We build pool equipment for a large brand manufacturer that reopens our price every year. For next season it wants a cordless tracked pool cleaning robot for home pools, which scrubs and vacuums floor, walls and waterline; we plan on 20,000 a year.

1. At most 480 mm long, 450 mm wide and 260 mm high, to fit the manufacturer's carton. At most 9 kg dry.
2. It works down to 4 m deep, sealed to IP68, in chlorinated water and full sun, at 0 to 45 °C.
3. It runs 2.5 hours on a charge. The manufacturer's charger is fixed: 25.2 V, 2 A, two-pin M12 plug.
4. It draws at least 13 m³ of water an hour, holds back grains over 0.2 mm, and takes at least 3 litres or 1 kg of wet debris. The debris stays in when it stops.
5. It travels at least 10 m a minute, finds its own way, and climbs to the waterline.
6. The owner empties it at the pool's edge, alone and without tools.
7. One person lifts it out still full of water: 200 N on the grip.
8. In use, a 12 mm test finger must not reach the suction rotor. One push stops the machine, and it stops by itself out of the water.
9. A dealer changes brushes, tracks and battery with hand tools, without disturbing the seals of motors or electronics.
10. Parts and assembly cost at most 230 euros, moulds apart. Because we must requote every year, bought parts should be sizes that at least two makers sell.
11. We have moulders for plastics, rubber and foam, sheet metal, die casting, extrusion, turning and milling shops, printing for samples, an electronics assembler and our own assembly line.

**Design reasoning**

**What the brief means in numbers**

- 4 m of water is 39 kPa on every dry room.
- Lifting allows 200 N; the robot itself is 7.9 kg, or 77 N, and the rest is water that has not yet drained.
- The charger fixes six lithium cells in series (6 x 4.2 = 25.2 V).

**1. A flooded hull with small dry rooms**

A dry hull of only 300 x 300 x 150 mm displaces 13.5 kg, and the mass limit is 9 kg: it floats. So the hull floods, and only the motor unit, the battery box and the control panel stay dry. Foam blocks and two steel trim weights bring the weight under water to about 0.4 kg, an estimate still to be tested.

**2. One sealed room for all motors**

Three separately sealed motors would each need a multi-core lead and a watertight plug. One housing takes both track motors, the pump motor and the main board, so motor leads never get wet. Inside its O-ring the cover measures 255 x 150 mm, so 4 m of water presses on it with 0.039 x 255 x 150 = 1,490 N. Two posts and two cross walls hold floor and cover apart, and sixteen screws close the O-ring, which is squeezed from 2.5 to 1.9 mm. The board's heat goes through a gap pad into the floor.

**3. The battery by itself**

Eighteen 18650 cells (6 x 3.65 = 21.9 V, 3 x 2.6 = 7.8 Ah) sit in their own box, which opens downward behind six screws. A new pack leaves the motor unit's seal alone. A ready-made pack is one maker's form, so this one is built to our own drawing round a cell that several makers sell, and two pack builders can quote it.

**4. Debris out through the top**

A tray under the belly costs less height, but the owner must turn over more than 7.9 kg of wet robot. A basket lifts out under a hinged lid instead. It is 208 x 130 mm at the rim and about 155 mm deep inside, 3.4 litres after the inlet's chimney. The pump sits after the 0.18 mm mesh, so leaves never meet the blades. A silicone flap on the chimney shuts when flow stops.

**5. A propeller, not a radial wheel**

I allow 0.05 bar for inlet, mesh and outlet. At 13 m³/h, 0.5 m head and 2,800 rpm the specific speed is near 280 (rpm, m³/s, m), far into propeller territory. Three blades of 55 mm lead sweep 2.57 m/s through an annulus of 56 by 20 mm: 19.9 m³/h without slip. I expect about 15.

The jet leaves upward. At 15 m³/h it pushes with 4.17 kg/s x 1.94 m/s = 8 N, which holds the robot to a wall against about 4 N of weight. That needs a track friction of 0.5. At the waterline the nose loses its buoyancy, and wet sand in the basket adds weight; the friction needed then has still to be worked out.

A suction hood joins the basket's clean side to the pump; without it the pump draws through the hull's seams. It is 28 mm high over the motor unit, so with the basket out a 12 mm finger would reach the impeller from below. 24 ribs therefore hang from its roof between basket and pump, 10 mm apart and 2 to 2.4 mm thick. They leave 8 mm between them and 7 mm under their tips. At 15 m³/h the water passes them through about 5,700 mm², at 0.73 m/s; that is a velocity head of 0.003 bar, out of the 0.05 allowed.

**6. Track drive and brush from one motor a side**

Separate brush motors would add 385 g each, more sealed shafts and more driver channels. The cost aim decides against them: each side's gearmotor drives track and brush. The price is that the brush turns only while the tracks do.

- The train is a 17-tooth pinion, a 45-tooth intermediate gear on the wheel's hub, a 17-tooth brush gear and a 79-tooth ring inside the wheel, module 1.5. With the 27:1 gearbox that is 125:1.
- The wheel turns at 26 rpm, the brush at 120. Fin tips move at 0.51 m/s against 0.19 m/s of travel, so they scrub.
- Rated wheel torque is 2.5 N m, or 36 N at the track. On dry ground at a friction of 0.7 a track grips with 77 x 0.7 / 2 = 27 N, so it slips before the motor stalls.
- At the pinion this is 2.5 x 17/79 = 0.54 N m. The gearmotor's peak is 1.1 N m there, or 5 N m at the wheel; what the track leaves is for brush and losses.
- Tooth force is 2.5 / 0.059 = 42 N, and 84 N at the 5 N m peak. On 8 mm of face that is about 23 MPa at the root of a standard tooth. The brush gear's teeth are thinned by draft and backlash and drawn without root fillets, so they bear more; before release that stress must be set against acetal's fatigue strength in warm water.
- The overhung pinion loads its 688 bearing with about 75 N, and 150 N at the peak, well inside its dynamic rating of about 1.3 kN.

Each track is a TPU loop moulded 1.5% short. Its cogs sit in wheel pockets that are blind at alternate ends, so the track cannot walk off either way.

**7. Handle and outer skin**

The grip is a bar in the deck at the nose, with a moulded scoop behind it for the hand. Load passes from deck to shell through six screws and from shell to chassis through ten. Visible shells are ASA, for sun and chlorine. Hidden wheels, brush cores and hood are ABS, which is cheaper.

**8. Stopping and steering**

An ultrasonic sensor looks forward and the board is to carry an inertial sensor, which the program does not draw. A two-pole electrode tells water from air. The button cuts the motor drivers without the processor.

**Making**

- At 20,000 a year nearly every shape is injection moulded. That asks for draft, walls mostly of 2 to 3.7 mm and rounded roots. Chassis and basket need slides for their side openings.
- Gears, wheel bushes, hinge arms and catch: acetal. Brush bushes: HDPE. Pump tube, guard and basket: PP. Impeller and basket handle: glass-filled PP. Motor unit and battery box: PC-ABS. Control panel: PC.
- Button, flaps and charging cap are pressed in rubber or silicone; floats are foamed in the mould.
- Drive shafts are turned in 316 and plunge-ground under the seals. Motor brackets are stamped; trim weights are sawn.
- Bought: motors, battery pack, 688 bearings, 8 x 18 x 5 lip seals, M8 and M12 sockets, O-rings, sensors, mesh, screws.

**Leads**

Five leads plug into keyed sockets in the motor unit's cover. None crosses a moving joint. Those to the deck lie in loops, so that the top lifts before it is unplugged.

**Assembly**

1. Build the motor unit: shafts, bearings and seals, gearmotors, board, then the cover with its pump motor; fit the impeller.
2. Fit flaps, scraper, drain parts, weights, sensor, float and battery to the chassis.
3. Lower the motor unit in and screw it from below; add hood, pump tube and guard, then the basket.
4. Build panel, handle and hinges onto the deck, join it to the shell, add the lid, plug in the leads and screw the top down.
5. Fit the brushes, then gears, wheels, tracks and side covers.

**Service**

Brush mats unbutton in place. Tracks come off with the side covers and one screw a wheel. Changing the motor unit is slower: the top and both tracks come off first.

**Check against the brief**

1. Size: met, 429 x 402 x 235 mm over tracks, side covers and charging cap. Mass: met, 7.9 kg.
2. 4 m and IP68: to be tested. Heat, sun and acetal's life in chlorine: to be tested.
3. Run time: to be tested on a new pack, missed on an aged one; 171 Wh / 65 W = 2.6 h leaves little for ageing: a pack that has lost a tenth runs 2.4 h. And 65 W is a low guess, as the shafts alone take 44 + 2 x 7 = 58 W at rated load. The pack needs cells of more than 2.6 Ah, sized on the measured draw. Charger: met.
4. Flow: to be tested. Filtering: missed; the mesh is fine enough, but water leaking through the 0.4 mm gap round the basket, and through gaps of 0.3 mm and more where the chassis meets the motor unit and the hood meets the drain wall, is unfiltered, and grains over 0.2 mm pass with it. The hood needs a soft lip that closes on the basket all round, and those two joints need soft seals; the filtering is then to be tested. Two things have to be worked out: a lip that fits in the 1 mm between the hood's roof and the basket's ribs without holding the basket up, and the seals' course round the motor unit's corners. Debris: met, 3.4 litres. Holding it in: to be tested.
5. Speed: 11.4 m a minute at rated speed, but missed on a nearly empty pack: at 18 V the 24 V gearmotors give about 11.4 x 18 / 24 = 8.6. They need an 18 V winding, as the pump has, and then a test. Steering and climbing: to be tested.
6. Emptying: met, though the lid has no stay and one hand must hold it. A safe lid: missed. It needs a stay, or it can drop on the hand that lifts the basket. The stay must hold about 0.2 N m with the lid open at 58 degrees; how it does so, and where it folds away over the basket, has to be worked out.
7. 200 N lift: to be tested.
8. Finger: met in use, largest round opening 9.2 mm. With the basket out the hood's ribs keep the 12 mm finger from the impeller, as they leave 10 - 2 = 8 mm at most; what they cost in flow has to be measured. Their tips hang free, and 10 N sideways bends one by about 2 mm, so whether they also stop a finger that is pressed in has to be tested. Both stops: to be tested.
9. Dealer service: met for brushes and battery; to be tested for tracks, as a blade put in under the track must press the side cover's clips aside. The fins reach only 0.7 mm below the tracks, so mats will need changing.
10. Cost: not costed; the shared drive, the single motor room and ABS inside serve it, but the 230 euros stay open until parts and assembly are priced. Two makers: met for bearings, lip seals, plugs, screws and the battery's cells, though the pack builders have still to quote; missed for the pump motor, whose form and long shaft are made to order; still to be checked for gearmotors, sensors and O-rings. The pump needs a catalogue motor with a turned shaft extension, whose run-out at the seals has to be tested. That motor has still to be found: it must give 0.15 N m at 2,800 rpm and fit in the 59 mm under its seat, and its shaft sets the extension's bore.

The model below still lacks the hood's lip, the soft seals at motor unit and drain wall, the lid's stay, the larger cells, the 18 V gearmotors, and the new pump motor with its shaft extension. I won't release it before all of these are drawn.

design.py (build123d, millimetres) builds the pieces and their assembly, and ends with product, the parts list, where each made piece names the folder of its shop programs. Its other words: bodies: what moves as one, the first standing still; joins: how the copies of a body hold; joints: a tree, each at 0 in the pose drawn; after: joints that move first; holds_by: the pair that keeps a setting, or hand, or load; couples: gears, screws, belts and cables; rolls: how it runs on the floor; cables: drawn only; order: each copy with the way it comes from, and how far; show: about six seconds of the product at work; set: formed after fitting; comes_out: pulls right out; along: threaded on before the wire is fixed; limbs: a latch, tab or flap that bends as part of its piece; yearly: how many are made in a year; spec: the ratings, loads, sizes and flows of such a product; drives: what moves each axis; tools: tool points with their payload. Part 1 of 4:

FILE: design.py
"""Cordless tracked pool cleaning robot. The rear is at -y, the brush and handle at +y."""
import math
from functools import cache

from build123d import *


WALL, GAP, EDGE_R = 2.5, 0.3, 5  # usual wall, gap at seams, radius round the top
BODY_WALL, FLANK_WALL = 3, 3.7  # of chassis and shell; of the chassis's sides at their foot
COVE_R, ROOT_R = 1.5, 0.8  # inside corners of the mouldings: between walls of 3, and at the roots of ribs and bosses
SHUT_OFF = 4  # the lean of an edge along which the halves of a mould shut on each other
PILOT = {2.9: 2.3, 3.5: 2.8, 4.2: 3.3}  # tapping screws: cored hole,
CLEAR = {2.9: 3.4, 3.5: 4.1, 4.2: 4.8}  # clearance hole
HEAD = {2.9: 5.5, 3.5: 6.6, 4.2: 8.0}  # and head

# Tracks and wheels
AXLE_Y, AXLE_Z = 140, 74.5
TRACK_X0, TRACK_X1 = 162, 200
TRACK_PITCH, WHEEL_TEETH, TRACK_TEETH, RIBS = 10, 44, 100, 50
BELT_R0, BELT_R1, RIB_R, COG_R = 68.5, 71, 74.5, 64.5
TRACK_STRETCH = 0.015  # it is moulded so much shorter than it runs, which pulls each run with 35 N
PITCH_R = WHEEL_TEETH * TRACK_PITCH / math.tau
BODY_X, SIDE_X, FENDER_Z = 160, 159.5, 152.5
STUB_D, STUB_END, BUSH_D, BUSH_ROOT_R, HUB_D = 22, 187, 27, 1, 33
STUB_RIB_Y, STUB_RIB_X, STUB_ROOT_R = 10, 131, 1.5  # two ribs behind each stub
WEB_X, BAND_X, GUIDE_X, FLANGE_X = 184, 175, 164, 191.8  # wheel's spokes, start of its ring gear, the faces that guide the track
WHEEL_PLAY, HUB_DRAFT = 0.2, 0.8  # bore and journal taper alike, so that the play is the same all along a hub
CLIP_Y, CLIP_W, CLIP_ROOT_X, COVER_POSTS = 40, 26, 193.8, [(y, z) for y in (-56, 56) for z in (-26, 26)]

# Gear train: pinion, intermediate gear, brush gear, ring gear in the drive wheel
MODULE, Z_PINION, Z_SUN, Z_RING, BACKLASH = 1.5, 17, 45, 79, 0.25
GEAR_REACH = MODULE * (Z_PINION + Z_SUN) / 2
BRUSH_ANGLE = -10.5 * 360 / Z_RING
PINION_ANGLE = BRUSH_ANGLE + 22 * 360 / Z_SUN
BRUSH_Y, BRUSH_Z = (c + GEAR_REACH * f(math.radians(BRUSH_ANGLE)) for c, f in ((AXLE_Y, math.cos), (AXLE_Z, math.sin)))
MOTOR_Y, MOTOR_Z = (c + GEAR_REACH * f(math.radians(PINION_ANGLE)) for c, f in ((AXLE_Y, math.cos), (AXLE_Z, math.sin)))

# Brush
BRUSH_R, SLEEVE_D, SLEEVE_BORE, CORE_D, BRUSH_X0, BRUSH_X1 = 40.7, 43, 37.4, 38, 3, 142  # the soft fins reach 0.7 below the tracks: the floor sweeps their tips back by 4, and one row at least is always bent
FIN_ROWS, FIN_T, FIN_PERIOD, FIN_GAP = 20, 1.2, 47, 10
FLOOD_X, FLOOD_D, HUB_FLANGE_D, MAT_X0, MAT_X1 = (17, 53, 93, 129), 3.5, 42, 5, 140
BRUSH_PEGS, PEG_D, SPLIT_X, SPLIT_W = (11, 26, 42, 73, 89, 120, 135), 3, 34, 1  # the mat's split crosses the line of pegs in each gap of the fins
HEX_AF, HEX_X, JOURNAL_D, SIDE_BUSH_D, SUPPORT_PIN_D, END_BARB_X, SIDE_BARB_X = 11.4, 130, 14, 19, 10, 10, 145.2
SUPPORT_SCREW_Y, TONGUE_Y = 122, 186

# Chassis
FLOOR_Z, RAIL_X, RAIL_Z, WELL_X, ROOF_Z, REAR_SEAM_Z = 20, 146, 12, 145, 84, 69
REAR_Y, NOSE_Y, END_R, KEEL_Z = -209.9, 210.9, 68, 7
NOSE_SEAM = [(41, 126, 12), (63, 82, 14), (126, 82), (148, 80.5), (175, 70), (175, 0)]  # x, z, radius
SENSOR_PAD, SENSOR_BLEND, SENSOR_Z, SENSOR_D, SENSOR_Y = [(46, 93.5, 4), (35, 117.5, 7)], 5.5, 105, 19, 212
GRILLE, GRILLE_FIELD, GRILLE_DEPTH = [(145, 17), (118, 63, 22)], [(133, 17.5), (113, 52.5, 16)], 4  # outer and inner edge of its sloping border
SLOTS, SLOT_PITCH, SLOT_W = 16, 16.2, 7.8
ROOF_RIBS = (8.5, 20, 31.5, 43, 54.5)
INLET_X, INLET_Y0, INLET_Y1, THROAT_X, THROAT_Z = 100.5, -73, -51, 66, 44
DRAIN = (126, -169, -103, 30)  # recess for the drain plate: half width, y, y, ceiling
DRAIN_SCREW, DRAIN_FLAP_X, DRAIN_FLAP_Y = (116, -152), 74, -122
DRAIN_WALL_X, DRAIN_WALL_Y, DRAIN_WALL_SCREW, DRAIN_WALL_Z, REAR_FLAP_X, REAR_FLAP_Z = 125.6, -175.5, (3.5 * SLOT_PITCH, -197), 58.5, 85, 54.5
FLAP, FLAP_PLUG, FLAP_SLOTS, FLAP_SLOT_W = (32.5, -21.5, 3.5, 3), 21, [8.5 * k for k in range(-3, 4)], 6.5  # a flap round its plugs, half their distance, the slots that it covers
SCRAPER_Y, SCRAPER_KNEE, SCRAPER_END, SCRAPER_FLAPS = -92, 106, (140, -80.5), 9
SCRAPER_PLUGS = [(x, SCRAPER_Y - 4.2) for x in (-94, -47, 0, 47, 94)]
SHELL_SCREWS = [(146, -196, 92), (146, -85, 142), (146, 60, 125), (134, 184, 108), (71, 188, 135)]  # x, y, height of the joint
UNIT_SCREWS = [(110, 111, 72), (76, -2, 72)]
WEIGHT_X, WEIGHT_Y, WEIGHT_SIZE, WEIGHT_HOLE, WEIGHT_Z = 112, 50, (30, 80, 4), 28, 32
FLOAT, SIDE_FLOAT = (58, 151, 183, 160), (71, 89, 135, 194.2)  # half width, y, y, top; half length, z, z, outer face

# Battery box
HATCH = (73, 4, 105, 14)  # half width, y, y, corner radius
HATCH_SCREWS, LUG_R, LUG_SLOPE, LUG_BLEND = [(32, 106), (74, 54), (42, 3)], 7.5, 50, 6
HATCH_Z, HATCH_RIM, BOX_ROOF_Z, BOX_INSET, BOX_WALL, SEAL_INSET, GROMMET = 24.5, 10, 83, 9.5, 2.7, 6.2, (-55.5, 50)
SEALED_LEAD_D = 5  # the sheathed leads of pack and panel, and the bore of their grommets
PACK, PACK_AT, PACK_PLUG, PACK_PLUG_AT = (112, 68, 56), (3.6, 54.5, HATCH_Z), (5.3, 16, 11.3), (-59.4, -10, 4)  # the plug is an MR30

# Sealed motor unit
UNIT = (123, -9, 132, 6)  # inside of the housing at its floor: half width, y, y, corner radius
UNIT_WALL, UNIT_FOOT_Z, UNIT_FLOOR_Z, UNIT_TOP_Z, UNIT_FLANGE, UNIT_RIB_Z, CRADLE_X = 3, 87, 90.5, 133, 15, 142.5, 30
UNIT_EDGE_R, UNIT_RING = 3.5, [(40, -20), (100, -20), (134, 10), (134, 48), (134, 86), (128, 139), (80, 143), (27, 143)]
CORD, GROOVE_W, GROOVE_DEPTH, GROOVE_R = 2.5, 3.3, 1.9, 0.4
MOTOR_FACE_X, MOTOR_D, MOTOR_L, MOTOR_BOLTS, MOTOR_PILOT_D, MOTOR_SHAFT_D = 98, 36, 84, 28, 16, 6
BRACKET_T, BRACKET_Z, BRACKET_W, BRACKET_END_X, BRACKET_HOLE_X, BRACKET_HOLE_Y = 1.5, 93, 38, 116, 110, 13
SHAFT_D, SHAFT_FLAT, COUPLING_D, COUPLING_X0, COUPLING_X1, SHOULDER_D, COUPLING_DEPTH = 8, 7, 14, 103, 121, 10, 14
BEARING_X, SEAL_X, NOSE_X, NOSE_D, FLAT_X, SHAFT_END_X, SHAFT_THREAD, SET_SCREW_X = 142, 148, 159, 23, 162.5, 171, 8, 110
BEARING_SEAT = 15.96  # reamed, for a 688
BOARD_AT, BOARD_SIZE, BOARD_HOLE = (75, 41, 99), 86, 38
POSTS, CROSS_WALL_Y, CROSS_WALL_X, FLOOR_RIB, HEAT_PAD = [(-62, 40), (22, 58)], 88.5, 24, 5.5, (62, 28)
HEADERS = {"battery": (-24, 36), "charger": (-8, 37), "panel": (8, 37), "sonar": (21, 37), "electrode": (30, 37), "right motor": (37, 12), "left motor": (37, -16), "pump": (-37, -16)}  # on the main board
SOCKETS, SOCKET_ROW_Y = {"battery": (0, 12), "charger": (22, 8), "panel": (-22, 8), "sonar": (-47, 8), "electrode": (-73, 8)}, 78  # in the cover: x, thread
SOCKET_REACH, SOCKET_TAIL, PLUG_GRIP, NUT_AF, NUT_T = 13, 9, 6, {8: 11, 12: 16}, 3

# Pump
PUMP_Y, OUTLET_D, DUCT_D, GUARD_Z, GUARD_HUB_R = 17, 60, 58, 220, 8
GUARD_FLOOR, GUARD_DRAIN_D = 1.5, 4  # at the foot of the guard's innermost ring
PUMP_D, PUMP_L, PUMP_FACE_Z, PUMP_BOLTS, SEAL_WASHER = 50, 55, 152, 36, (4.2, 11.5, 1.2)
TOWER_Z, TOWER_TOP_Z, TOWER_FEET = 166.8, 214.5, [(x, y) for x in (34, -34) for y in (28, -28)]
HOOD_X, HOOD_REAR_Y, HOOD_STEP_Y, HOOD_NOSE, HOOD_WALL, HOOD_HOLE_D = 121.5, -176.2, 1, (87, 61), 2.2, 78  # the suction hood's roof, on which the tower stands
BLADES, BLADE_Z, BLADE_SWEEP, BLADE_LEAD, PUMP_FLAT_Z, PUMP_TIP_Z = 3, 179, 88, 55, 177, 185

# Lid, deck and handle
RECESS, RECESS_DEPTH, RECESS_LEAN, POCKET_X = [(46, 121.5, 19), (68, 192)], 9, 11, 24
TAB = [(46, 144, 18), (60, 175), (60, 200)]
HOOK_X, HOOK_W, HOOK_Z, CATCH_SCREW, CATCH_Z, CATCH_ROOT = 36, 9, 160, (14, -172), 186.5, (-185, 178)
OPENING = [(124, -177, 50), (124, 75, 10), (100, 115, 10), (95, 162, 20)]  # through the shell, under lid and deck
LID_FRONT, LID_LEAN, RIM_Z, RIM_END_Y = (46, 205.2), 30, 168, -18
PIVOT_Y, PIVOT_Z, PIVOT_D, LID_RANGE, CATCH_RANGE = 90, 208, 6, 58, 9
ARM_X, ARM_W, ARM_TOP_Z, ARM_SCREWS = 101, 8, 211, [(8, 14), (-8, 28)]
CAP_SCREWS, CAP_T, FORK_Z = [(0, 102), (8, 77), (-8, 77)], 4, 202
PLINTH, PLINTH_Z, PLINTH_DRAFT, PLINTH_END_Y = (118, -14), (176, 211.5), 1.5, -3.5
BAY = [(52, 55, 14), (42, 4, 8), (62, -8, 4), (62, -30)]
DECK_SCREWS = [(137, 25, 180), (130, 88, 187), (110, 138, 198)]
HAND_HOLE = [(86, 114, 11), (82, 141, 14), (40, 146, 150)]
WINDOW, WINDOW_BEVEL = [(84, 176.5, 20), (98, 207, 6)], [(88, 172.5, 24), (104, 207.2, 8)]
SCOOP = [(178, 75, 152), (181, 84, 137), (190, 91, 124), (205, 96, 115)]  # z, half width, y of its back
SCOOP_SCREW, GRIP_SCREW, GRIP_Z = (104, 120), (50, 156, 213), 206

# Control panel
STRIP_Y, STRIP_L, STRIP_W, STRIP_Z, BUTTON_L, BUTTON_W = 87, 184, 28, 220, 44, 20
PANEL_X, PANEL_BOARD_Z, PANEL_HOLE_X, PANEL_EAR, PANEL_CABLE_X = 63, 217, 56, (40, 18.5), -36
LAMPS, SWITCH_HEIGHT = (-50, -40, -30, 29, 36, 43, 50), 5  # the lamps shine through the smoked strip
MEMBRANE_D, SWITCH_GAP, BUTTON_POCKET_X, TONGUE, DIRECTOR = 12, 0.6, 14, 1.2, 0.35
SOCKET_X, SOCKET_Z, TETHER_Y, ELECTRODE, ELECTRODE_Z = 77, 225.5, 107, (-79, 108), 223.5

# Basket
BASKET, BASKET_FLOOR_Z, BASKET_RIM_Z, BASKET_TILT, BASKET_DRAFT, BASKET_WALL = (104, -156, -26, 25), 36, 193.5, 6, 2.5, 2
BOW_Y, BOW_Z, BOW_X, BOW_REACH, BOW_T, BOW_W, BOW_HOLE_D = -91, 174, 110, 84, 8, 14, 7.3
CHIMNEY_Z, INLET_PLUGS, INLET_PLUG_Y, DUCT_PLAY = 62, (-50, 0, 50), INLET_Y1 + 9.2, 0.5
LID_RIBS = (25, 62)

# Skin. Each station: the four Bezier points from the foot to the belt line, then a point on the seam and one on the top's edge.
HULL_REAR = [
    ((0, -210, 60), (0, -209, 88), (0, -207, 115), (0, -203, 140), (0, -196, 169), (0, -187, 188)),
    ((60, -210, 60), (59, -209, 88), (57, -207, 115), (55, -202, 140), (52, -195, 170), (46, -186, 188)),
    ((120, -210, 60), (115, -209, 90), (108, -205, 120), (102, -198, 144), (93, -190, 173), (82, -182, 190)),
    ((177, -207, 66), (169, -206, 108), (150, -194, 133), (138, -187, 155), (124, -179, 178), (104, -174, 194)),
    ((193, -186, 124), (184, -185, 150), (167, -178, 152), (152, -167, 167), (138, -163, 183), (114, -160, 198)),
    ((192, -148, 147), (179, -147, 164), (164, -146, 152), (154, -143, 170), (142, -139, 186), (116, -136, 204)),
    ((192, -106, 146), (185, -105, 164), (167, -103, 151), (153, -102, 172), (141, -100, 190), (116, -99, 210)),
    ((192, -59, 146), (186, -59, 164), (168, -55, 151), (154, -53, 173), (139, -53, 195), (116, -53, 215)),
    ((171, -54, 141), (162, -49, 149), (160, -48, 160), (154, -47, 173), (139, -47, 196), (116, -47, 216)),
    ((171, 0, 141), (162, 0, 149), (160, 0, 161), (156, 0, 174), (136, 0, 201), (116, 0, 220))]
HULL_NOSE = [
    ((168, 65, 138), (164, 65, 141), (160, 65, 144), (156, 65, 147), (151, 65, 151), (143, 65, 157)),
    ((170, 128, 136), (161, 130, 141), (153, 133, 145), (148, 134, 151), (140, 131, 161), (134, 128, 168)),
    ((180, 178, 112), (160, 178, 122), (138, 174, 136), (128, 168, 156), (120, 159, 165), (114, 152, 171)),
    ((172, 211, 64), (148, 211, 100), (112, 201, 126), (97, 189, 160), (90, 176, 168), (86, 168, 173)),
    ((85, 211, 58), (76, 211, 95), (62, 206, 130), (53, 198, 161), (50, 184, 169), (48, 176, 174)),
    ((0, 211, 58), (0, 211, 95), (0, 207, 130), (0, 201, 162), (0, 187, 169), (0, 179, 174))]
FLANK = (7, 8, 9)  # the stations at the fender's end and at the deck's rear edge
BEVEL_NOSE = [((156, 58, 178), (134, 57, 205), (117, 56, 223)), ((150, 113, 189), (133, 108, 208), (116, 104, 225)),
              ((131, 156, 201), (118, 144, 214), (104, 133, 227)), ((97, 175, 206), (88, 162, 218), (79, 148, 229)),
              ((52, 183, 209), (48, 169, 220), (44, 155, 230)), ((0, 186, 211), (0, 172, 221), (0, 157, 231))]
# The top: y, height in the middle, half width of the middle panel, height at its crease, height at x = 116
CROWN = [(-208, 170, 44, 170, 172), (-186, 188, 49, 188, 188), (-168, 200, 56, 199, 196), (-150, 209, 61, 207.5, 201), (-128, 216, 65, 214, 205), (-104, 220, 68, 218, 209),
         (-78, 222, 69, 220.5, 212.5), (-50, 223.5, 69, 222, 215.5), (-20, 225, 70, 223.5, 218.5), (10, 226.5, 70, 224.5, 220.5), (40, 228, 70, 226, 222.5), (70, 229, 70, 227, 224),
         (100, 230, 70, 228, 225), (130, 230.5, 70, 228.5, 225.5), (160, 230.5, 70, 228.5, 225.5), (196, 230, 70, 228, 225)]
# The wall round the handle: a point at its foot and one above it
BROW = [((0, -150, 170), (0, -145, 210)), ((110, -130, 170), (106, -126, 210)), ((157, -65, 170), (150, -65, 210)), ((157, 0, 174), (150, 0, 210)), ((151, 65, 150), (141, 65, 205)),
        ((141, 122, 160), (132, 116, 209)), ((123, 157, 165), (117, 145, 214)), ((90, 176, 168), (87, 162, 218)), ((48, 185, 169), (47, 169, 220)), ((0, 187, 169), (0, 172, 221))]
SEAM = [(-235, 140), (-210, 159), (-195, 170), (-178, 178), (-150, 185), (-100, 190.5), (-50, 196), (0, 201), (60, 206.5)]  # y, z of the lid's seam
DECK_FOOT = [(0, 174), (65, 151), (135, 162), (184, 168.5), (240, 168.5)]  # y, z of the seam between deck and shell
CROWN_X = (0, 28, 49, 62, 68, 73, 80, 95, 120, 175)  # spacing of the points across the top


# ---------------------------------------------------------------- sketches and bodies that many pieces use
ADD, CUT, KEEP = Mode.ADD, Mode.SUBTRACT, Mode.INTERSECT
SIDES, INSIDE, OUTSIDE, ANYWHERE = (1, -1), -1, 1, (-1000, 1000)


def tan(degrees):
    return math.tan(math.radians(degrees))


def polar(r, degrees, centre=(0, 0)):
    return centre[0] + r * math.cos(math.radians(degrees)), centre[1] + r * math.sin(math.radians(degrees))


def spot(axis, h, u, v):
    """The point at h along an axis; u and v are the other two coordinates, in the order x, y, z."""
    return Vector({"x": (h, u, v), "y": (u, h, v), "z": (u, v, h)}[axis])


def rect(u0, u1, v0, v1, r=0):
    return [(u0, v0, r), (u1, v0, r), (u1, v1, r), (u0, v1, r)]


def both(half):
    """A symmetric outline from its right half."""
    return [*half, *((-p[0], *p[1:]) for p in reversed(half) if p[0])]


def pairs(places):
    return [(s * p[0], *p[1:]) for p in places for s in SIDES]


def outline(axis, h, corners, grow=0):
    """A sketch at h along an axis: corners (u, v) or (u, v, radius), offset outward by grow."""
    flat = [Vector(c[0], c[1]) for c in corners]
    hand = math.copysign(1, sum(a.cross(b).Z for a, b in zip(flat, flat[1:] + flat[:1])))
    place, bends = lambda p: spot(axis, h, p.X, p.Y), []
    for k, corner in enumerate(corners):
        into, out = (flat[k] - flat[k - 1]).normalized(), (flat[(k + 1) % len(flat)] - flat[k]).normalized()
        turn = math.atan2(into.cross(out).Z, into.dot(out))
        p = flat[k] + Vector(into.Y + out.Y, -into.X - out.X) * (hand * grow / (1 + into.dot(out)))
        r = max(corner[2] + grow * hand * math.copysign(1, turn), 0.3) if corner[2:] and corner[2] else 0
        leg = r * math.tan(abs(turn) / 2)
        bends.append([p - into * leg, p + (out - into).normalized() * (r / math.cos(turn / 2) - r), p + out * leg] if r else [p])
    edges = []
    for bend, after in zip(bends, bends[1:] + bends[:1]):
        edges += [Edge.make_three_point_arc(*map(place, bend))] if bend[1:] else []
        edges += [Edge.make_line(place(bend[-1]), place(after[0]))] if (after[0] - bend[-1]).length > 1e-5 else []
    return Face(Wire(edges))


def stack(axis, corners, levels):
    """A ruled loft of one outline through levels (h, grow)."""
    return Solid.make_loft([outline(axis, h, corners, grow).outer_wire() for h, grow in levels], ruled=True)


def prism(axis, corners, a, b, draft=0, grow=0):
    """An outline extruded from a to b, narrowing by draft degrees."""
    if draft:
        return stack(axis, corners, [(a, grow), (b, grow - abs(b - a) * tan(draft))])
    return Solid.extrude(outline(axis, a, corners, grow), spot(axis, b - a, 0, 0))


def turned(axis, at, profile):
    """A revolve about an axis through at, of the closed profile (h, diameter[, corner radius])."""
    section = outline("y", 0, [(p[1] / 2, p[0], *p[2:]) for p in profile])
    way = {"x": Plane.YZ, "y": Plane((0, 0, 0), (0, 0, 1), (0, 1, 0)), "z": Plane.XY}[axis]
    return Solid.revolve(Pos(spot(axis, 0, *at)) * way.location * section, 360, Axis(spot(axis, 0, *at), spot(axis, 1, 0, 0)))


def stepped(axis, at, *steps):
    """A solid round body through steps (h, diameter)."""
    return turned(axis, at, [(steps[0][0], 0), *steps, (steps[-1][0], 0)])


def pin(axis, at, a, b, d, draft=0):
    """A boss or hole, d across at a, narrowing toward b by draft degrees."""
    return stepped(axis, at, (a, d), (b, d - 2 * abs(b - a) * tan(draft)))


def pilot(axis, at, mouth, floor, screw):
    """The cored hole for a tapping screw, with its lead-in."""
    way = math.copysign(1, floor - mouth)
    return stepped(axis, at, (mouth - way * 0.2, PILOT[screw] + 1.2), (mouth + way * 0.4, PILOT[screw]), (floor, PILOT[screw] - min(abs(floor - mouth) * 0.018, 0.7)))


def twins(*bodies):
    """Bodies of the right side, and their mirror images."""
    return [*bodies, *(b.mirror(Plane.YZ) for b in bodies)]


def around(body, count, axis=Axis.Z, start=0):
    return [body.rotate(axis, start + k * 360 / count) for k in range(count)]


def corners(body, way=INSIDE, x=ANYWHERE, y=ANYWHERE, z=ANYWHERE, least=0):
    """The edges of a body's sharp inside or outside corners that lie within limits (those of x hold on both sides) and are longer than least."""
    within = lambda p: all(low - 0.01 <= v <= high + 0.01 for v, (low, high) in zip((abs(p.X), p.Y, p.Z), (x, y, z)))
    normals, found = {}, ShapeList()
    for face in body.faces():
        for edge in face.edges().filter_by(lambda e: all(within(e @ t) for t in (0, 0.3, 0.7, 1)) and e.length > least):
            normal = face.normal_at(edge @ 0.5)
            if way * normal.cross(normals.setdefault(edge, normal)).dot(edge % 0.5) > 0.5:
                found.append(edge)
    return found


def rounded(body, r, way=OUTSIDE, **limits):
    """A body with its corners rounded. The outside corners of a room are the inside corners of the piece that it hollows."""
    return body.solid().fillet(r, corners(body, way, **limits))


def tower(at, top, foot, screw, seat=3, draft=0.5):
    """A hollow post that a screw goes up through: its body, and its hole."""
    d = HEAD[screw] + 1
    return pin("z", at, top, foot, d + 4.4, -draft), stepped("z", at, (top + 0.5, CLEAR[screw]), (top - seat, CLEAR[screw]), (top - seat, d, 0.4), (foot - 1, d + 2 * (top - foot) * tan(0.55)))


def boss(at, foot, root, screw):
    return pin("z", at, foot, root, 2 * screw + 0.4, -0.6)


def ceiling(room, x, y):
    return max(p.Z for p, _ in room.find_intersection_points(Axis((x, y, 0), (0, 0, 1))))


def draped(corners, body, end, lift=0, grow=0):
    """An outline in x and z, laid on the front (end 1) or the rear (end -1) of a body and lifted off it."""
    onto = lambda p: max((q for q, _ in body.find_intersection_points(Axis(p, (0, 1, 0)))), key=lambda q: end * q.Y) + (0, end * lift, 0)
    return Wire([Edge.make_spline([onto(edge @ (k / 6)) for k in range(7)], parameters=list(range(7))) for edge in outline("y", 0, corners, grow).outer_wire().order_edges()])


def frame(size):
    """A symmetric rounded rectangle from half width, y, y and radius."""
    return rect(-size[0], size[0], *size[1:])


def slot(length, width, u=0, v=0):
    return rect(u - length / 2, u + length / 2, v - width / 2, v + width / 2, min(length, width) / 2)


# ---------------------------------------------------------------- the skin
def ring(half, breaks=()):
    """A closed symmetric curve through stations from the rear's middle to the nose's, with corners at breaks."""
    flip = lambda points: [Vector(-p.X, p.Y, p.Z) for p in reversed(points)]
    curve = lambda points, **more: Edge.make_spline(points, parameters=list(range(len(points) + len(more))), **more)
    if not breaks:
        return Wire([curve(half + flip(half)[1:-1], periodic=True)])
    sides = [half[a:a + 2] for a in breaks[:-1]]
    rear, nose = half[:breaks[0] + 1], half[breaks[-1]:]
    return Wire([curve(flip(rear)[:-1] + rear), *(Edge.make_line(*s) for s in sides), curve(nose + flip(nose)[1:]), *(Edge.make_line(*flip(s)) for s in reversed(sides))])


def bezier(points, t):
    return points[0] if len(points) == 1 else bezier([a + (b - a) * t for a, b in zip(points, points[1:])], t)


def offset_bands(stations, inset, along):
    """Bands of rings, inset from the skin. stations: for each, one list of Bezier points to a band; along: stations on the straight flanks."""
    bands, count = [], len(stations[0])

    def normal(k, band, t):
        at = lambda j, u: bezier(stations[j][band], u)
        run = Vector(1 if k == 0 else -1, 0, 0) if k in (0, len(stations) - 1) else Vector(0, 1, 0) if k in along else (at(k + 1, t) - at(k, t)).normalized() + (at(k, t) - at(k - 1, t)).normalized()
        return run.cross(at(k, t + 0.01) - at(k, t - 0.01)).normalized()

    def point(k, band, t):
        other = band + (t == 1) - (t == 0)
        a, b = normal(k, band, t), normal(k, other, 1 - t) if other != band and 0 <= other < count else normal(k, band, t)
        return bezier(stations[k][band], t) - (a + b) * (inset / (1 + a.dot(b))) - Vector(0, inset * (k in along[:-1]), 0)

    for band in range(count):
        steps = {2: 1, 3: 3, 4: 6}[len(stations[0][band])]
        bands.append([[point(k, band, i / steps) for k in range(len(stations))] for i in range(steps + 1)])
    return bands


def lofted(bands, low, high, breaks=()):
    """The solid inside bands of rings, closed straight down to low and up to high."""
    level = lambda points, z: [Vector(p.X, p.Y, z) for p in points]
    bands = [[level(bands[0][0], low), bands[0][0]], *bands, [bands[-1][-1], level(bands[-1][-1], high)]]
    faces = [f for band in bands for f in Shell.make_loft([ring(r, breaks) for r in band], ruled=len(band) == 2).faces()]
    return Solid(Shell([*faces, Face(ring(bands[0][0], breaks)), Face(ring(bands[-1][-1], breaks))])).fix()


def arch(low, seam, high, under=0.0, over=1.0):
    """Bezier points of the arch through three points, from under to over along it."""
    low, seam, high = Vector(low), Vector(seam), Vector(high)
    t = (seam - low).length / ((seam - low).length + (high - seam).length)
    points = [low, (seam - low * (1 - t) ** 2 - high * t * t) / (2 * t * (1 - t)), high]
    return [bezier(points, under), bezier([bezier(points[:2], under), bezier(points[1:], under)], over), bezier(points, over)]


@cache
def hull(inset=0):
    """Rear wall, fenders, flanks and nose."""
    stations = [[[Vector(p) for p in row[:4]], arch(*row[3:])] for row in HULL_REAR + HULL_NOSE]
    return lofted(offset_bands(stations, inset, FLANK), 50, 240 + inset, FLANK)


@cache
def bevel(inset=0):
    """The sloping band round lid and deck."""
    rows = [row[3:] for k, row in enumerate(HULL_REAR) if k != FLANK[1]] + BEVEL_NOSE
    return lofted(offset_bands([[arch(*row, -0.15, 1.12)] for row in rows], inset, ()), 125, 245 + inset)


@cache
def crown(inset=0):
    """The top: a crowned middle panel, and a shoulder that falls away on each side of it."""
    sections = []
    for k, (y, middle, half, crease, edge) in enumerate(CROWN):
        near = CROWN[max(k - 1, 0):k + 2]
        drop = inset * math.hypot(1, (near[-1][1] - near[0][1]) / (near[-1][0] - near[0][0]))
        wing = [Vector(half, y, crease), Vector(half + 22, y, crease - 0.95 * (crease - edge)), Vector(130, y, edge - 0.1 * (crease - edge)), Vector(175, y, edge - 0.45 * (crease - edge) - 2)]
        right = [*(Vector(half * f, y, middle - (middle - crease) * f * f) for f in (0, 0.4, 0.7, 0.88, 0.97)), *(bezier(wing, t) for t in (0.04, 0.13, 0.3, 0.55, 1))]
        points = [Vector(s * p.X, y, p.Z - drop) for s, part in ((-1, right[:0:-1]), (1, right)) for p in part]
        foot = [points[-1], Vector(175, y, 100 - inset), Vector(-175, y, 100 - inset), points[0]]
        top = Edge.make_spline(points, parameters=[175 + s * x for s, part in ((-1, CROWN_X[:0:-1]), (1, CROWN_X)) for x in part])
        sections.append(Wire([top, *(Edge.make_line(a, b) for a, b in zip(foot, foot[1:]))]))
    return Solid.make_loft(sections).fix()


@cache
def brow(inset=0):
    """The upright wall round the handle."""
    bands = offset_bands([[[Vector(a) + (Vector(b) - Vector(a)) * ((z - a[2]) / (b[2] - a[2])) for z in (120, 240)]] for a, b in BROW], inset, ())
    return Solid.make_loft([ring([Vector(p.X, p.Y, z) for p in r]) for r, z in zip(bands[0], (120 - inset * 0.2, 240 - inset * 0.2))], ruled=True)


@cache
def dome(inset=0):
    """Lid and deck as one body, before they are parted."""
    body = bevel(inset) & crown(inset)
    return body.solid() if inset else body.solid().fillet(EDGE_R, body.faces().sort_by(Axis.Z)[-1].edges())


def shelled(body, room):
    """A body less the room inside it; both stand on one plane, where it stays open."""
    (foot, *skin), (mouth, *lining) = (sorted(b.faces(), key=lambda f: max(v.Z for v in f.vertices())) for b in (body, room))
    return Solid(Shell([*skin, *lining, Face(foot.outer_wire(), [mouth.outer_wire()])]))


@cache
def below(lift=0, deck=True):
    """All that lies under the lid's seam and, with deck, under the deck's."""
    at = lambda y, z: Vector(-250, y, z + lift)
    seam = Edge.make_spline([at(*p) for p in SEAM])
    seam = seam.split(Plane.XZ.offset(-lift)) if deck else seam
    tail = [seam @ 1, *([at(lift + 1, DECK_FOOT[0][1]), *(at(*p) for p in DECK_FOOT[1:])] if deck else [])]
    tail += [at(tail[-1].Y, 0), at(SEAM[0][0], 0), at(*SEAM[0])]
    return Solid.extrude(Face(Wire([seam, *(Edge.make_line(a, b) for a, b in zip(tail, tail[1:]))])), (500, 0, 0))


def tunnel():
    """The room of the right track; its roof rounds off under the fender."""
    section = lambda y, r: outline("y", y, [(BODY_X, 0), (BODY_X, FENDER_Z, r), (260, FENDER_Z), (260, 0)]).outer_wire()
    return Solid.make_loft([section(*row) for row in ((-240, 17), (-180, 17), (-70, 1), (240, 1))], ruled=True)


# ---------------------------------------------------------------- chassis
def tub_profile():
    return [(REAR_Y, 158), (REAR_Y, KEEL_Z, END_R), (NOSE_Y, KEEL_Z, END_R), (NOSE_Y, 92, 250), (NOSE_Y - 7.4, 158)]


def nose_seam(grow=0):
    return prism("y", both(NOSE_SEAM), 150, 230, grow=grow)


def brush_well(grow=0):
    """Grown by its wall, it loses the lip at its front, and its ends thicken toward their foot as the side walls do."""
    lip = [(215, ROOF_Z), (216, 0)] if grow else [(201.5, ROOF_Z, 1), (201.7, 78.6), (207.9, 78.6), (208.9, 0)]
    well = prism("x", [(126.5, 0), (128.5, ROOF_Z, 38), *lip], -170, 170, grow=grow) & prism("y", both([(WELL_X + 1 + 0.3 * grow, -5), (WELL_X - 0.3, 100)]), 100, 240, grow=grow)
    return well.solid().fillet(COVE_R + grow, corners(well, OUTSIDE, x=(WELL_X - 1, 170), y=(120, 130), z=(-5, 60)))


def belly(grow=0, front=180):
    """The hollow between the side rails, and the rails' own rise between the wheels."""
    return [prism("y", both([(RAIL_X + 4, 0), (RAIL_X - 3, FLOOR_Z, 4)]), -230, front, grow=grow), prism("x", both([(150, 2), (136, RAIL_Z)]), -170, 170, grow=grow)]


def tub(inset=0):
    return prism("x", tub_profile(), -170, 170, grow=-inset)


def grille_recess(grow=0):
    rims = [draped(both(GRILLE), tub(grow), -1, 0.2), draped(both(GRILLE_FIELD), tub(GRILLE_DEPTH + grow), -1, -0.2)]
    return Solid.make_loft([outline("y", -230, both(GRILLE)).outer_wire(), *rims, outline("y", -150, both(GRILLE_FIELD)).outer_wire()], ruled=True).cut(tub(GRILLE_DEPTH + grow))


def grille_slots():
    """The slots, and over two of them an arch for the driver of the drain wall's screws."""
    border, x = prism("y", both(GRILLE_FIELD), -230, -160, grow=1), DRAIN_WALL_SCREW[0]
    slots = [prism("z", rect(x - SLOT_W / 2, x + SLOT_W / 2, -215, -181), 15, 60, 0.6, 0.25) & border for x in ((k - (SLOTS - 1) / 2) * SLOT_PITCH for k in range(SLOTS))]
    return slots + twins(prism("y", [(x - 3.9, 48), (x + 3.9, 48), (x + 3.7, 58, 3.7), (x - 3.7, 58, 3.7)], -215, -201.5))


def sensor_pad():
    """It blends into the nose all round."""
    pad = both(SENSOR_PAD)
    return Solid.make_loft([outline("y", SENSOR_Y, pad).outer_wire(), draped(pad, tub(), 1, -0.1, SENSOR_BLEND), outline("y", 206, pad, SENSOR_BLEND).outer_wire()], ruled=True)


def inlet_duct(grow=0):
    levels = [(13, INLET_X), (FLOOR_Z, INLET_X - 0.2), (30, THROAT_X + 0.3), (THROAT_Z + 1, THROAT_X)] if not grow else [(FLOOR_Z - 1, INLET_X), (FLOOR_Z + 2, INLET_X), (32, THROAT_X + 0.3), (THROAT_Z, THROAT_X)]
    return Solid.make_loft([outline("z", z, rect(-x, x, INLET_Y0 + z * 0.012, INLET_Y1 - z * 0.012, 1), grow).outer_wire() for z, x in levels], ruled=True)


def hatch(a, b, grow=0, draft=0):
    """The battery cover's outline, which blends into its six lugs."""
    (x, rear, front, r), ((u, _), (_, v), (w, _)) = HATCH, HATCH_SCREWS
    high = HATCH_SCREWS[0][1] - front + LUG_R / math.cos(math.radians(LUG_SLOPE))
    lug = [(-high / tan(LUG_SLOPE), 0, LUG_BLEND), (0, high, LUG_R), (high / tan(LUG_SLOPE), 0, LUG_BLEND)]
    half = [*((w + along, rear - out, k) for along, out, k in lug), (x, rear, r), *((x + out, v + along, k) for along, out, k in lug), (x, front, r), *((u - along, front + out, k) for along, out, k in lug)]
    return prism("z", both(half), a, b, draft, grow)


def finger_scoops(grow=0):
    return [Pos(0, y, FLOOR_Z - 21) * Solid.make_sphere(25 + grow).rotate(Axis.Y, 90) for y in HATCH[1:3]]


def drain_recess(grow=0):
    return rounded(prism("z", rect(-DRAIN[0], DRAIN[0], DRAIN[1], DRAIN[2], 9), FLOOR_Z - 1, DRAIN[3] + grow, 1, grow), COVE_R + grow / 2, z=(DRAIN[3], 40))


def sensor_shaft():
    """The opening in the brush well's roof, behind the sensor panel."""
    front = prism("y", both([(65, 70), (64, ROOF_Z + BODY_WALL)]), 190, 215).fuse(nose_seam(-GAP) & prism("y", rect(-64, 64, 70, 130), 190, 215))  # above the roof it follows the panel's edge
    shaft = front & tub(BODY_WALL) & prism("x", [(195.3, 70), (215, 70), (215, 128), (195.3 + 58 * tan(SHUT_OFF), 128)], -70, 70)
    return shaft.fuse(prism("y", both([(45, 70), (44, 92), (33, 115.5)]), 200, 209) & prism("x", [(199, 70), (208.39, 70), (207.9, 116), (199, 116)], -70, 70))


def side_wall():
    """What the right slide adds to the side wall: axle stubs and sockets for the cover's posts."""
    root = [(SIDE_X - 1, 0), (SIDE_X - 1, STUB_D + 4), (SIDE_X, STUB_D + 4), (SIDE_X, STUB_D, STUB_ROOT_R), (STUB_END, STUB_D - 0.5), (STUB_END, 0)]
    parts = [turned("x", (y, AXLE_Z), root).cut(
        *(rounded(prism("x", [(y + s * 1, AXLE_Z - 12), (y + s * 12, AXLE_Z - 12), (y + s * 12, AXLE_Z + 12), (y + s * 1, AXLE_Z + 12)], SIDE_X + 0.5, STUB_END + 1, -0.5, -0.25)
                  & turned("x", (y, AXLE_Z), [(SIDE_X, 9.2), (STUB_END + 1, 8.6), (STUB_END + 1, 17.2), (SIDE_X, 16.6)]).rotate(Axis((0, y, AXLE_Z), (1, 0, 0)), 90 * s), ROOT_R) for s in SIDES),
        *(prism("x", rect(y + s * 9.5 - 3, y + s * 9.5 + 3, AXLE_Z - 1.7, AXLE_Z + 1.7), STUB_END + 1, STUB_END - 13, 0.5) for s in SIDES),
        pilot("x", (y, AXLE_Z), STUB_END, SIDE_X + 1, 4.2)) for y in (-AXLE_Y, AXLE_Y)]
    return parts + [turned("x", (y, AXLE_Z + z), [(SIDE_X - 1, 16), (SIDE_X, 16), (SIDE_X, 13, ROOT_R), (171, 12.6), (171, 9.8), (170.3, 9.1), (SIDE_X, 8.83, 0.5), (SIDE_X, 7), (SIDE_X - 1, 7)]) for y, z in COVER_POSTS]


def stub_ribs():
    """They take the wheels' load and the track's pull from the side wall down to the rail and the brush well."""
    x = STUB_RIB_X
    rib = prism("z", rect(100, 158, -0.65, 0.65), 131, 9, -0.5) & prism("y", [(x, 8), (160, 8), (160, 130), (155, 130), (x + 7, AXLE_Z + 14), (x + 1, 30)], -3, 3)
    return twins(*(Pos(0, s * AXLE_Y + t * STUB_RIB_Y, 0) * rib for s in SIDES for t in SIDES))


def side_holes():
    """The right slide's holes: for the motor unit's nose, the brush's bush and the cover's clips."""
    r = NOSE_D / 2 + 0.2
    return [prism("x", rect(MOTOR_Y - r, MOTOR_Y + r, MOTOR_Z - r, 170, r), 153, SIDE_X + 1), pin("x", (BRUSH_Y, BRUSH_Z), SIDE_X + 1, 153, SIDE_BUSH_D), pin("x", (BRUSH_Y, BRUSH_Z), 154, WELL_X - 2, SIDE_BUSH_D - 0.4),
            *(prism("x", rect(s * (CLIP_Y - 3.5), s * (CLIP_Y + 1.3), AXLE_Z - CLIP_W / 2 - 0.5, AXLE_Z + CLIP_W / 2 + 0.5), 153, SIDE_X + 1) for s in SIDES)]


def chassis_towers():
    return ([tower((x, y), z, 5, 4.2) for x, y, z in pairs(SHELL_SCREWS + UNIT_SCREWS)] + [tower(p, DRAIN_WALL_Z, 20, 3.5, WALL, SHUT_OFF) for p in pairs([DRAIN_WALL_SCREW])])


def flap_slot(u, v):
    """One of the slots that a drain flap, hung at v, covers; the bars between them bear the suction."""
    return rect(u - FLAP_SLOT_W / 2, u + FLAP_SLOT_W / 2, v + FLAP[1] + 2.5, v - 5, 1.5)


def bulkhead():
    """Closes the suction room under the motor unit; its wings and their tails back the hood's side walls."""
    x, y, top = HOOD_X - HOOD_WALL + 0.1, UNIT[1] - UNIT_WALL, UNIT_TOP_Z - 4.7
    wing = prism("z", rect(x - 1.5, x, -150, y - 1.1), top, FLOOR_Z + 1, -0.6) & prism("x", [(-141, 10), (-140, 38), (-50, 38), (-30, top + 1), (y - 3.2, top + 1), (y, top - 2.2), (0, 10)], 100, 140)
    return [prism("z", rect(-x - 2.5, x + 2.5, y - 1.9, y - 0.4), UNIT_FOOT_Z + 7, FLOOR_Z + 1, -0.55), *twins(wing)]


def floor_holes():
    """What the cavity's steel forms through the floor and the well's roof."""
    roof, recess = ROOF_Z + BODY_WALL + ROOT_R + 0.1, DRAIN[3] + BODY_WALL
    vents = [prism("z", rect(x, x + 8.5, 184, 198), 70, roof) for x in (78, 94, 110)]
    flaps = twins(*(prism("z", flap_slot(DRAIN_FLAP_X + x, DRAIN_FLAP_Y), 22, recess) for x in FLAP_SLOTS))
    plugs = [pin("z", (x + s * FLAP_PLUG, DRAIN_FLAP_Y), 22, recess, 3.6) for x in (-DRAIN_FLAP_X, DRAIN_FLAP_X) for s in SIDES] + [pin("z", p, 15, FLOOR_Z + BODY_WALL, 3.6) for p in SCRAPER_PLUGS]
    return [inlet_duct(), sensor_shaft(), hatch(FLOOR_Z, HATCH_Z + BODY_WALL, -2.5), *twins(*vents), *flaps, *plugs, prism("z", rect(-1.7, 1.7, TONGUE_Y - 6.3, TONGUE_Y + 6.3), 70, roof),
            *(hole for _, hole in chassis_towers()), *(pilot("z", p, FLOOR_Z + 5.5, DRAIN[3] + 6, 2.9) for p in pairs([DRAIN_SCREW]))]

@cache
def tub_room():
    """The room inside the chassis. Its walls are coved one after the other: side walls, rails, brush well, and what rises from the floor."""
    wall, well_y, low = BODY_WALL, 132, (0, FLOOR_Z + 2)
    hollow, rise = belly(wall, well_y)
    keels = rounded(rounded(tub(wall).cut(rise), 2 * COVE_R, z=low), 2 * COVE_R, INSIDE)
    room = rounded(keels & prism("y", both([(SIDE_X - FLANK_WALL, 8), (SIDE_X - FLANK_WALL + 152 * tan(0.55), 160)]), -240, 240), COVE_R, x=(RAIL_X, SIDE_X), z=low)
    room = rounded(room.cut(hollow), COVE_R, x=(RAIL_X - 6, SIDE_X), y=(REAR_Y, well_y - 1), z=low)
    room = rounded(room.cut(brush_well(wall)), COVE_R - 0.1, y=(120, well_y), z=(0, FLOOR_Z + wall))
    room = rounded(room.cut(inlet_duct(wall), hatch(FLOOR_Z - 1, HATCH_Z + wall, 0.5 + wall), drain_recess(wall)), COVE_R, x=(0, RAIL_X - 10), y=(DRAIN[1] - 4, 120), z=(FLOOR_Z, FLOOR_Z + wall))
    return room.cut(grille_recess(wall), *finger_scoops(wall))


def chassis_hollow():
    """The room less all that stands in it; towers, ribs and walls are rounded at their roots."""
    ties = twins(*(prism("z", rect(x + 4, 160, y - 1, y + 1), z - 2, 8, -0.5, -0.3) for x, y, z in SHELL_SCREWS[1:3]))
    pocket = prism("z", frame((*FLOAT[:3], 4)), ROOF_Z - 6, ROOF_Z + 22, 0.7, 2.1).cut(prism("z", frame((*FLOAT[:3], 4)), ROOF_Z - 7, ROOF_Z + 23, -0.7, -0.42))  # for the float
    room = tub_room().cut(*(body for body, _ in chassis_towers()), *ties, *stub_ribs(), pocket).solid()
    room = room.fillet(ROOT_R, corners(room, OUTSIDE, x=(STUB_RIB_X - 5, SIDE_X), y=(-200, 200), z=(0, FENDER_Z), least=30) + corners(room, OUTSIDE, x=(0, SIDE_X), y=(FLOAT[1] - 3, 200), z=(ROOF_Z - 6, ROOF_Z + 4)))
    room = rounded(room.cut(*bulkhead()), ROOT_R - 0.1, x=(0, HOOD_X + 2), y=(DRAIN[1] + 20, SUPPORT_SCREW_Y), z=(FLOOR_Z, UNIT_FOOT_Z + 8), least=36)
    return room.cut(*(boss(p, DRAIN[3] + 5, 15, 3.5) for p in pairs([DRAIN_SCREW])), boss((0, SUPPORT_SCREW_Y), 33, 15, 3.5), *(boss((s * WEIGHT_X, WEIGHT_Y + t * WEIGHT_HOLE), WEIGHT_Z, 15, 2.9) for s in SIDES for t in SIDES),
                    *twins(prism("z", rect(78, 92, -110.9, -109.1), BASKET_FLOOR_Z, 18, -1)))  # the basket stands on these two and on the inlet's rim


def make_chassis():
    with BuildPart() as chassis:
        extrude(outline("x", -SIDE_X, tub_profile()), 2 * SIDE_X, dir=(1, 0, 0))
        add(prism("z", rect(-200, 200, -240, 152), 0, REAR_SEAM_Z - GAP).fuse(nose_seam(-GAP)), mode=KEEP)
        add([*twins(prism("x", rect(-206, 206, 60, FENDER_Z - GAP), 154, SIDE_X) & hull(BODY_WALL + GAP)),  # side walls
             prism("z", rect(-155, 155, -160, 200), 60, 145), prism("z", rect(-150, 150, 100, 204), 60, 100),  # stock for all that stands in the room, and for the brush well's roof
             *(prism("z", rect(x - 8.5, x + 8.5, y - 8.5, y + 8.5), 60, z + 1) for x, y, z in pairs(SHELL_SCREWS[:1])),
             sensor_pad()])
        add(chassis_hollow(), mode=CUT)
        add([*belly(), brush_well(), grille_recess(), drain_recess(), rounded(hatch(FLOOR_Z - 1, HATCH_Z, 0.5), 0.5, z=(HATCH_Z, HATCH_Z)), *finger_scoops(),
             prism("y", rect(-WELL_X, WELL_X, 0, 78, 11), 195, 220, -1)], mode=CUT)
        add([prism("z", rect(-INLET_X, INLET_X, INLET_Y0, INLET_Y1, 1), FLOOR_Z + 0.5, 14, 1, 2.2), *twins(*side_wall()),
             *(pin("z", p, DRAIN[3] + 0.5, FLOOR_Z + 5.5, 7.8, 1) for p in pairs([DRAIN_SCREW])),
             *twins(*(prism("z", rect(x - 0.8, x + 0.8, 185, 195.5), ROOF_Z + 0.5, ROOF_Z - 2.5, 1) for x in ROOF_RIBS), prism("z", rect(ROOF_RIBS[0], ROOF_RIBS[-1], 192, 193.6), ROOF_Z + 0.5, ROOF_Z - 2, 1))])
        fillet(corners(chassis.part, y=(INLET_Y0 - 3, INLET_Y1 + 3), z=(FLOOR_Z, FLOOR_Z)), ROOT_R)  # round the inlet's lip
        fillet(corners(chassis.part, y=(204, 204), z=(79, 82), least=20), ROOT_R)  # behind the front wall
        add([*grille_slots(), *floor_holes(), *twins(*side_holes()), pin("y", (0, SENSOR_Z), 200, 215, SENSOR_D + 0.2), pilot("z", (0, SUPPORT_SCREW_Y), FLOOR_Z, 31.3, 3.5),
             *(pilot("z", (s * WEIGHT_X, WEIGHT_Y + t * WEIGHT_HOLE), WEIGHT_Z, FLOOR_Z + 2, 2.9) for s in SIDES for t in SIDES)], mode=CUT)
    return chassis.part


# ---------------------------------------------------------------- shell, deck and lid
def catch_recess(grow=0):
    y, z = -205, RECESS[0][1]
    floor = y + RECESS_DEPTH + grow
    pad = stack("y", both(RECESS), [(y - 8, 5 + grow * 1.2), (floor, -4.5 + grow * 0.5)])
    pad = (pad if grow else rounded(pad, ROOT_R, y=(floor, floor))).rotate(Axis((0, y, z), (1, 0, 0)), -RECESS_LEAN)
    return [pad, rounded(prism("z", rect(-POCKET_X, POCKET_X, -197.5, -183.5, 2), 123.2 - grow, 200, -1, grow), ROOT_R + grow, z=(0, 130))]


def hook_slots():
    return twins(prism("y", rect(HOOK_X - HOOK_W / 2 - 1, HOOK_X + HOOK_W / 2 + 1, HOOK_Z - 7, HOOK_Z + 0.4), -200, -183))


def basket_well(grow=0, top=215):
    return prism("z", both(OPENING), top, 140, 1, grow - (215 - top) * tan(1))


def shell_body(inset=0):
    return hull(inset) & below(-inset)


def shell_towers():
    return [tower((x, y), z, 146, 3.5) for x, y, z in pairs(DECK_SCREWS)]


def skirt_room():
    """All that lies behind the ends of the skirt, which hangs from the ledge round the basket."""
    return prism("x", [(-200, RIM_Z), (RIM_END_Y - 2, RIM_Z), (RIM_END_Y - 2 + 50 * tan(SHUT_OFF), RIM_Z + 50), (-200, RIM_Z + 50)], -200, 200)


def shell_hollow(room):
    """The room under the shell, coved under its ledge, less the skirt, the catch's recess and the bosses."""
    (pad, pocket), x = catch_recess(WALL), OPENING[0][0]
    room = rounded(rounded(room, COVE_R, y=(REAR_Y, -2), z=(HOOK_Z, 210)), COVE_R, y=(DECK_FOOT[1][0], 190), z=(147, 170))
    room = rounded(room.cut(basket_well(WALL - 0.2) & skirt_room()), ROOT_R, x=(x, x + WALL), z=(RIM_Z + 2, 200), least=50)
    room = rounded(room.cut(pad, pocket), ROOT_R, x=(POCKET_X, POCKET_X + 5), y=(REAR_Y, OPENING[0][1]), least=10)
    room = rounded(room, 0.5, x=(0, RECESS[1][0]), y=(REAR_Y, OPENING[0][1]), z=(RIM_Z + 4, 180), least=20)
    room = room.cut(*(boss((x, y), z, 200, 4.2) for x, y, z in pairs(SHELL_SCREWS))).solid()
    return room.fillet(ROOT_R, [edge for x, y, z in SHELL_SCREWS if abs(y) > AXLE_Y for edge in corners(room, OUTSIDE, x=(x - 7, x + 7), y=(y - 7, y + 7), z=(z + 1, 200))])  # the bosses in tail and nose


def make_shell():
    room, x = shell_body(BODY_WALL), OPENING[0][0]
    pilots = [pilot("z", (x, y), z, min(ceiling(room, x, y) - 2, z + 36), 4.2) for x, y, z in pairs(SHELL_SCREWS)]
    rim = basket_well(WALL - 0.2) & below(3, False) & prism("z", rect(-200, 200, -200, RIM_END_Y), RIM_Z, 220, 1)
    body = rounded(shell_body().fuse(rim), ROOT_R, INSIDE, x=(0, x + WALL), y=(OPENING[0][1] - WALL, RIM_END_Y), least=50)
    body = rounded(body.fuse(*(post.cut(below(-1)) for post, _ in shell_towers())), ROOT_R, INSIDE, y=(10, 150), z=(145, 170))  # rim and towers are rounded at their roots
    with BuildPart() as shell:
        add(shelled(body, shell_hollow(room)))
        add([*twins(tunnel()), prism("z", rect(-250, 250, -250, 250), 0, REAR_SEAM_Z), nose_seam(), basket_well(), *catch_recess(), *hook_slots(), *pilots, *(hole for _, hole in shell_towers())], mode=CUT)
        fillet(corners(shell.part, y=(0, 2), z=(DECK_FOOT[0][1], DECK_FOOT[0][1])), ROOT_R)
    return shell.part


def lid_room(grow=0):
    """All that lies behind the deck. Grown by the wall, its upright face gives the plinth's sides their leaning ends."""
    (y, z), rear = LID_FRONT, PLINTH_END_Y + grow - WALL
    knee = (y + grow * tan(45 - LID_LEAN / 2), z - grow)
    return prism("x", [(-250, 60), (rear - 140 * tan(SHUT_OFF), 60), (rear, SEAM[-2][1] - 0.7 - grow), knee, (knee[0] + 55 * tan(LID_LEAN), knee[1] + 55), (-250, knee[1] + 55)], -250, 250)


def plinth(inset=0):
    return prism("z", rect(-PLINTH[0], PLINTH[0], PLINTH[1], 62, 5), PLINTH_Z[0] - 10 + inset, PLINTH_Z[1] - inset, PLINTH_DRAFT, -inset)


def deck_trim():
    """The shell's place under the deck; the plinth hangs into its opening."""
    x, foot = PLINTH[0], PLINTH_Z[0] - 10
    beside = prism("y", [(x, foot), (200, foot), (200, foot + 60), (x - 60 * tan(PLINTH_DRAFT), foot + 60)], -30, GAP + 1)
    under = below(GAP).fuse(prism("z", rect(-x, x, 0, 62), 100, 200))
    return [under.cut(prism("z", rect(-x - 0.5, x + 0.5, -60, 63), PLINTH_Z[0], 230)), *twins(beside)]


def pump_bay(grow=0):
    return prism("z", both(BAY), 235, PLINTH_Z[0] - 4 if grow else 130, 1, grow)


@cache
def deck_body(inset=0):
    return (dome(inset) & brow(inset)).cut(lid_room(inset))


def deck_openings():
    """Through the deck's top: hand hole and seat of the electrode, which widen outward, and then those with upright edges."""
    pockets = twins(prism("z", rect(ARM_X - 13.5, ARM_X + 13.5, -1, 56, 3), 195, 240))
    vents = [prism("z", slot(13, 1.6, 0, 168), 215, 235), *twins(prism("z", slot(9, 1.6, 99, 128), 215, 235))]
    return [stack("z", both(HAND_HOLE), [(221, -2.5), (234, 4)]), stepped("z", ELECTRODE, (ELECTRODE_Z, 6.1), (226.6, 6.1), (231, 12)),
            prism("z", slot(STRIP_L, STRIP_W, 0, STRIP_Y), STRIP_Z - 0.3, 240, grow=0.2), *pockets, *vents, pin("z", (SOCKET_X, TETHER_Y), 219, 235, 3.6)]


def hand_window():
    """Bevelled at its sides and its foot."""
    inner, outer = both(WINDOW), both(WINDOW_BEVEL)
    return Solid.make_loft([outline("y", 150, inner, -0.8).outer_wire(), draped(inner, brow(), 1, -1.8), draped(outer, brow(), 1, 0.2), outline("y", 200, outer, 0.6).outer_wire()], ruled=True)


def cap_screws():
    return [(s * ARM_X + x, y) for s in SIDES for x, y in CAP_SCREWS]


def deck_bosses():
    """x, y, foot and screw of each boss under the deck."""
    return ([(x, y, z, 3.5) for x, y, z in pairs(DECK_SCREWS)] + [(x, y, FORK_Z, 2.9) for x, y in cap_screws()] + [(x, y, z, 2.9) for x, y, z in pairs([(*SCOOP_SCREW, SCOOP[-1][0]), GRIP_SCREW])]
            + [(x, y, STRIP_Z - 4, 2.9) for x, y in pairs([(PANEL_EAR[0], STRIP_Y + s * PANEL_EAR[1]) for s in SIDES])])


def deck_hollow():
    """The room under the deck, coved, less the pump's bay, the hinges' forks and the bosses, which are rounded at their roots."""
    seat = prism("x", rect(PIVOT_Y - PIVOT_D / 2 - 0.2, PIVOT_Y + PIVOT_D / 2 + 0.2, 190, PIVOT_Z + PIVOT_D / 2 + 0.2, PIVOT_D / 2 + 0.2), -130, 130)
    forks = [prism("z", rect(x - 1.2, x + 1.2, CAP_SCREWS[1][1] - 1.5, PIVOT_Y + 7), FORK_Z, 235, -0.6).cut(seat) for x in (ARM_X - ARM_W / 2 - 1.9, ARM_X + ARM_W / 2 + 1.9)]
    room = rounded(deck_body(WALL), WALL / 2, z=(195, 240)).fuse(plinth(WALL)).cut(pump_bay(WALL))
    room = rounded(room, WALL / 2, x=(0, PLINTH[0]), y=(PLINTH[1], 60), z=(PLINTH_Z[0] - 4, PLINTH_Z[1] - WALL), least=3)
    room = room.cut(*twins(*forks), pin("z", ELECTRODE, ELECTRODE_Z, 240, 9, -1), *(boss((x, y), z, 240, d) for x, y, z, d in deck_bosses()))
    return rounded(room, ROOT_R - 0.1, x=(0, ARM_X + 12), y=(62, 130), z=(STRIP_Z, 230))


def make_deck():
    pilots = [pilot("z", (x, y), z, min(ceiling(deck_body(WALL), x, y) - (0 if d < 3 else 2), z + 24), d) for x, y, z, d in deck_bosses()]
    with BuildPart() as deck:
        add(shelled(deck_body().fuse(plinth()), deck_hollow()))
        for tool in deck_trim():
            add(tool, mode=CUT)
        fillet(corners(deck.part, y=(0, LID_FRONT[0] + 4), z=(SEAM[-2][1] - 1, PLINTH_Z[1]), least=5), ROOT_R)  # where the plinth and the ledge meet, under the lid
        add([pump_bay(), hand_window(), *deck_openings(), *pilots], mode=CUT)
    return deck.part


def scoop_body(grow=0):
    """The hollow of the handle, grown by its wall."""
    at = lambda z, x, y, lower: outline("z", z - lower, rect(-x, x, y, 215, 13), grow).outer_wire()
    z, x, y = SCOOP[-1]
    bowl = Solid.make_loft([at(*row, grow * f) for row, f in zip(SCOOP, (1, 0.8, 0.4, 0))])
    return bowl.fuse(prism("z", rect(-x, x, y, 215, 13), z, 235, 0.6 if grow else -0.6, grow))


def make_scoop():
    (x, y), z = SCOOP_SCREW, SCOOP[-1][0]
    with BuildPart() as scoop:
        add(scoop_body(2.4))
        add(twins(prism("z", rect(88, x + 4.5, y - 4, y + 5, 3), z - 2.5, z)))
        add([scoop_body(), *(pin("z", p, z - 4, z + 1, CLEAR[2.9]) for p in pairs([SCOOP_SCREW]))], mode=CUT)
        add(deck_body(WALL + 0.5), mode=KEEP)
    return scoop.part


def grip_body(inset=0):
    plan = both([(40, 145, 150), (93, 138), (93, 215)])
    rounding = [(GRIP_Z + inset + (6 - inset) * (1 - math.cos(a)), -6 + (6 - inset) * math.sin(a)) for a in (math.radians(d) for d in (12, 40, 65, 86))]
    edge = Solid.make_loft([outline("z", z, plan, g).outer_wire() for z, g in rounding])
    return edge.fuse(prism("z", plan, rounding[-1][0], 235, -1, rounding[-1][1]))


def grip_towers():
    return [tower((x, y), z, GRIP_Z + 1, 2.9, 2) for x, y, z in pairs([GRIP_SCREW])]


def grip_hollow():
    return grip_body(2.2).cut(*(body for body, _ in grip_towers()))


def make_grip():
    with BuildPart() as grip:
        add(grip_body())
        add(grip_hollow(), mode=CUT)
        add([hole for _, hole in grip_towers()], mode=CUT)
        add(deck_body(WALL + 0.5), mode=KEEP)
    return grip.part


def basket_plane(z, thick):
    """A slab that slopes as the basket's rim does, from z upward."""
    return prism("z", rect(-200, 200, -260, 60), z, z + thick).rotate(Axis((0, BOW_Y, BASKET_RIM_Z), (1, 0, 0)), BASKET_TILT)


def lid_bosses():
    """x, y and foot of each boss under the lid."""
    return [(s * ARM_X + x, y, ARM_TOP_Z) for s in SIDES for x, y in ARM_SCREWS] + pairs([(*CATCH_SCREW, CATCH_Z)])


def lid_openings():
    return [stepped("z", (0, PUMP_Y), (214, OUTLET_D - 1.4), (223, OUTLET_D - 0.6), (232, OUTLET_D + 4)), *(pin("z", p, 212, 230, 1.6) for p in pairs([(69, -56)]))]
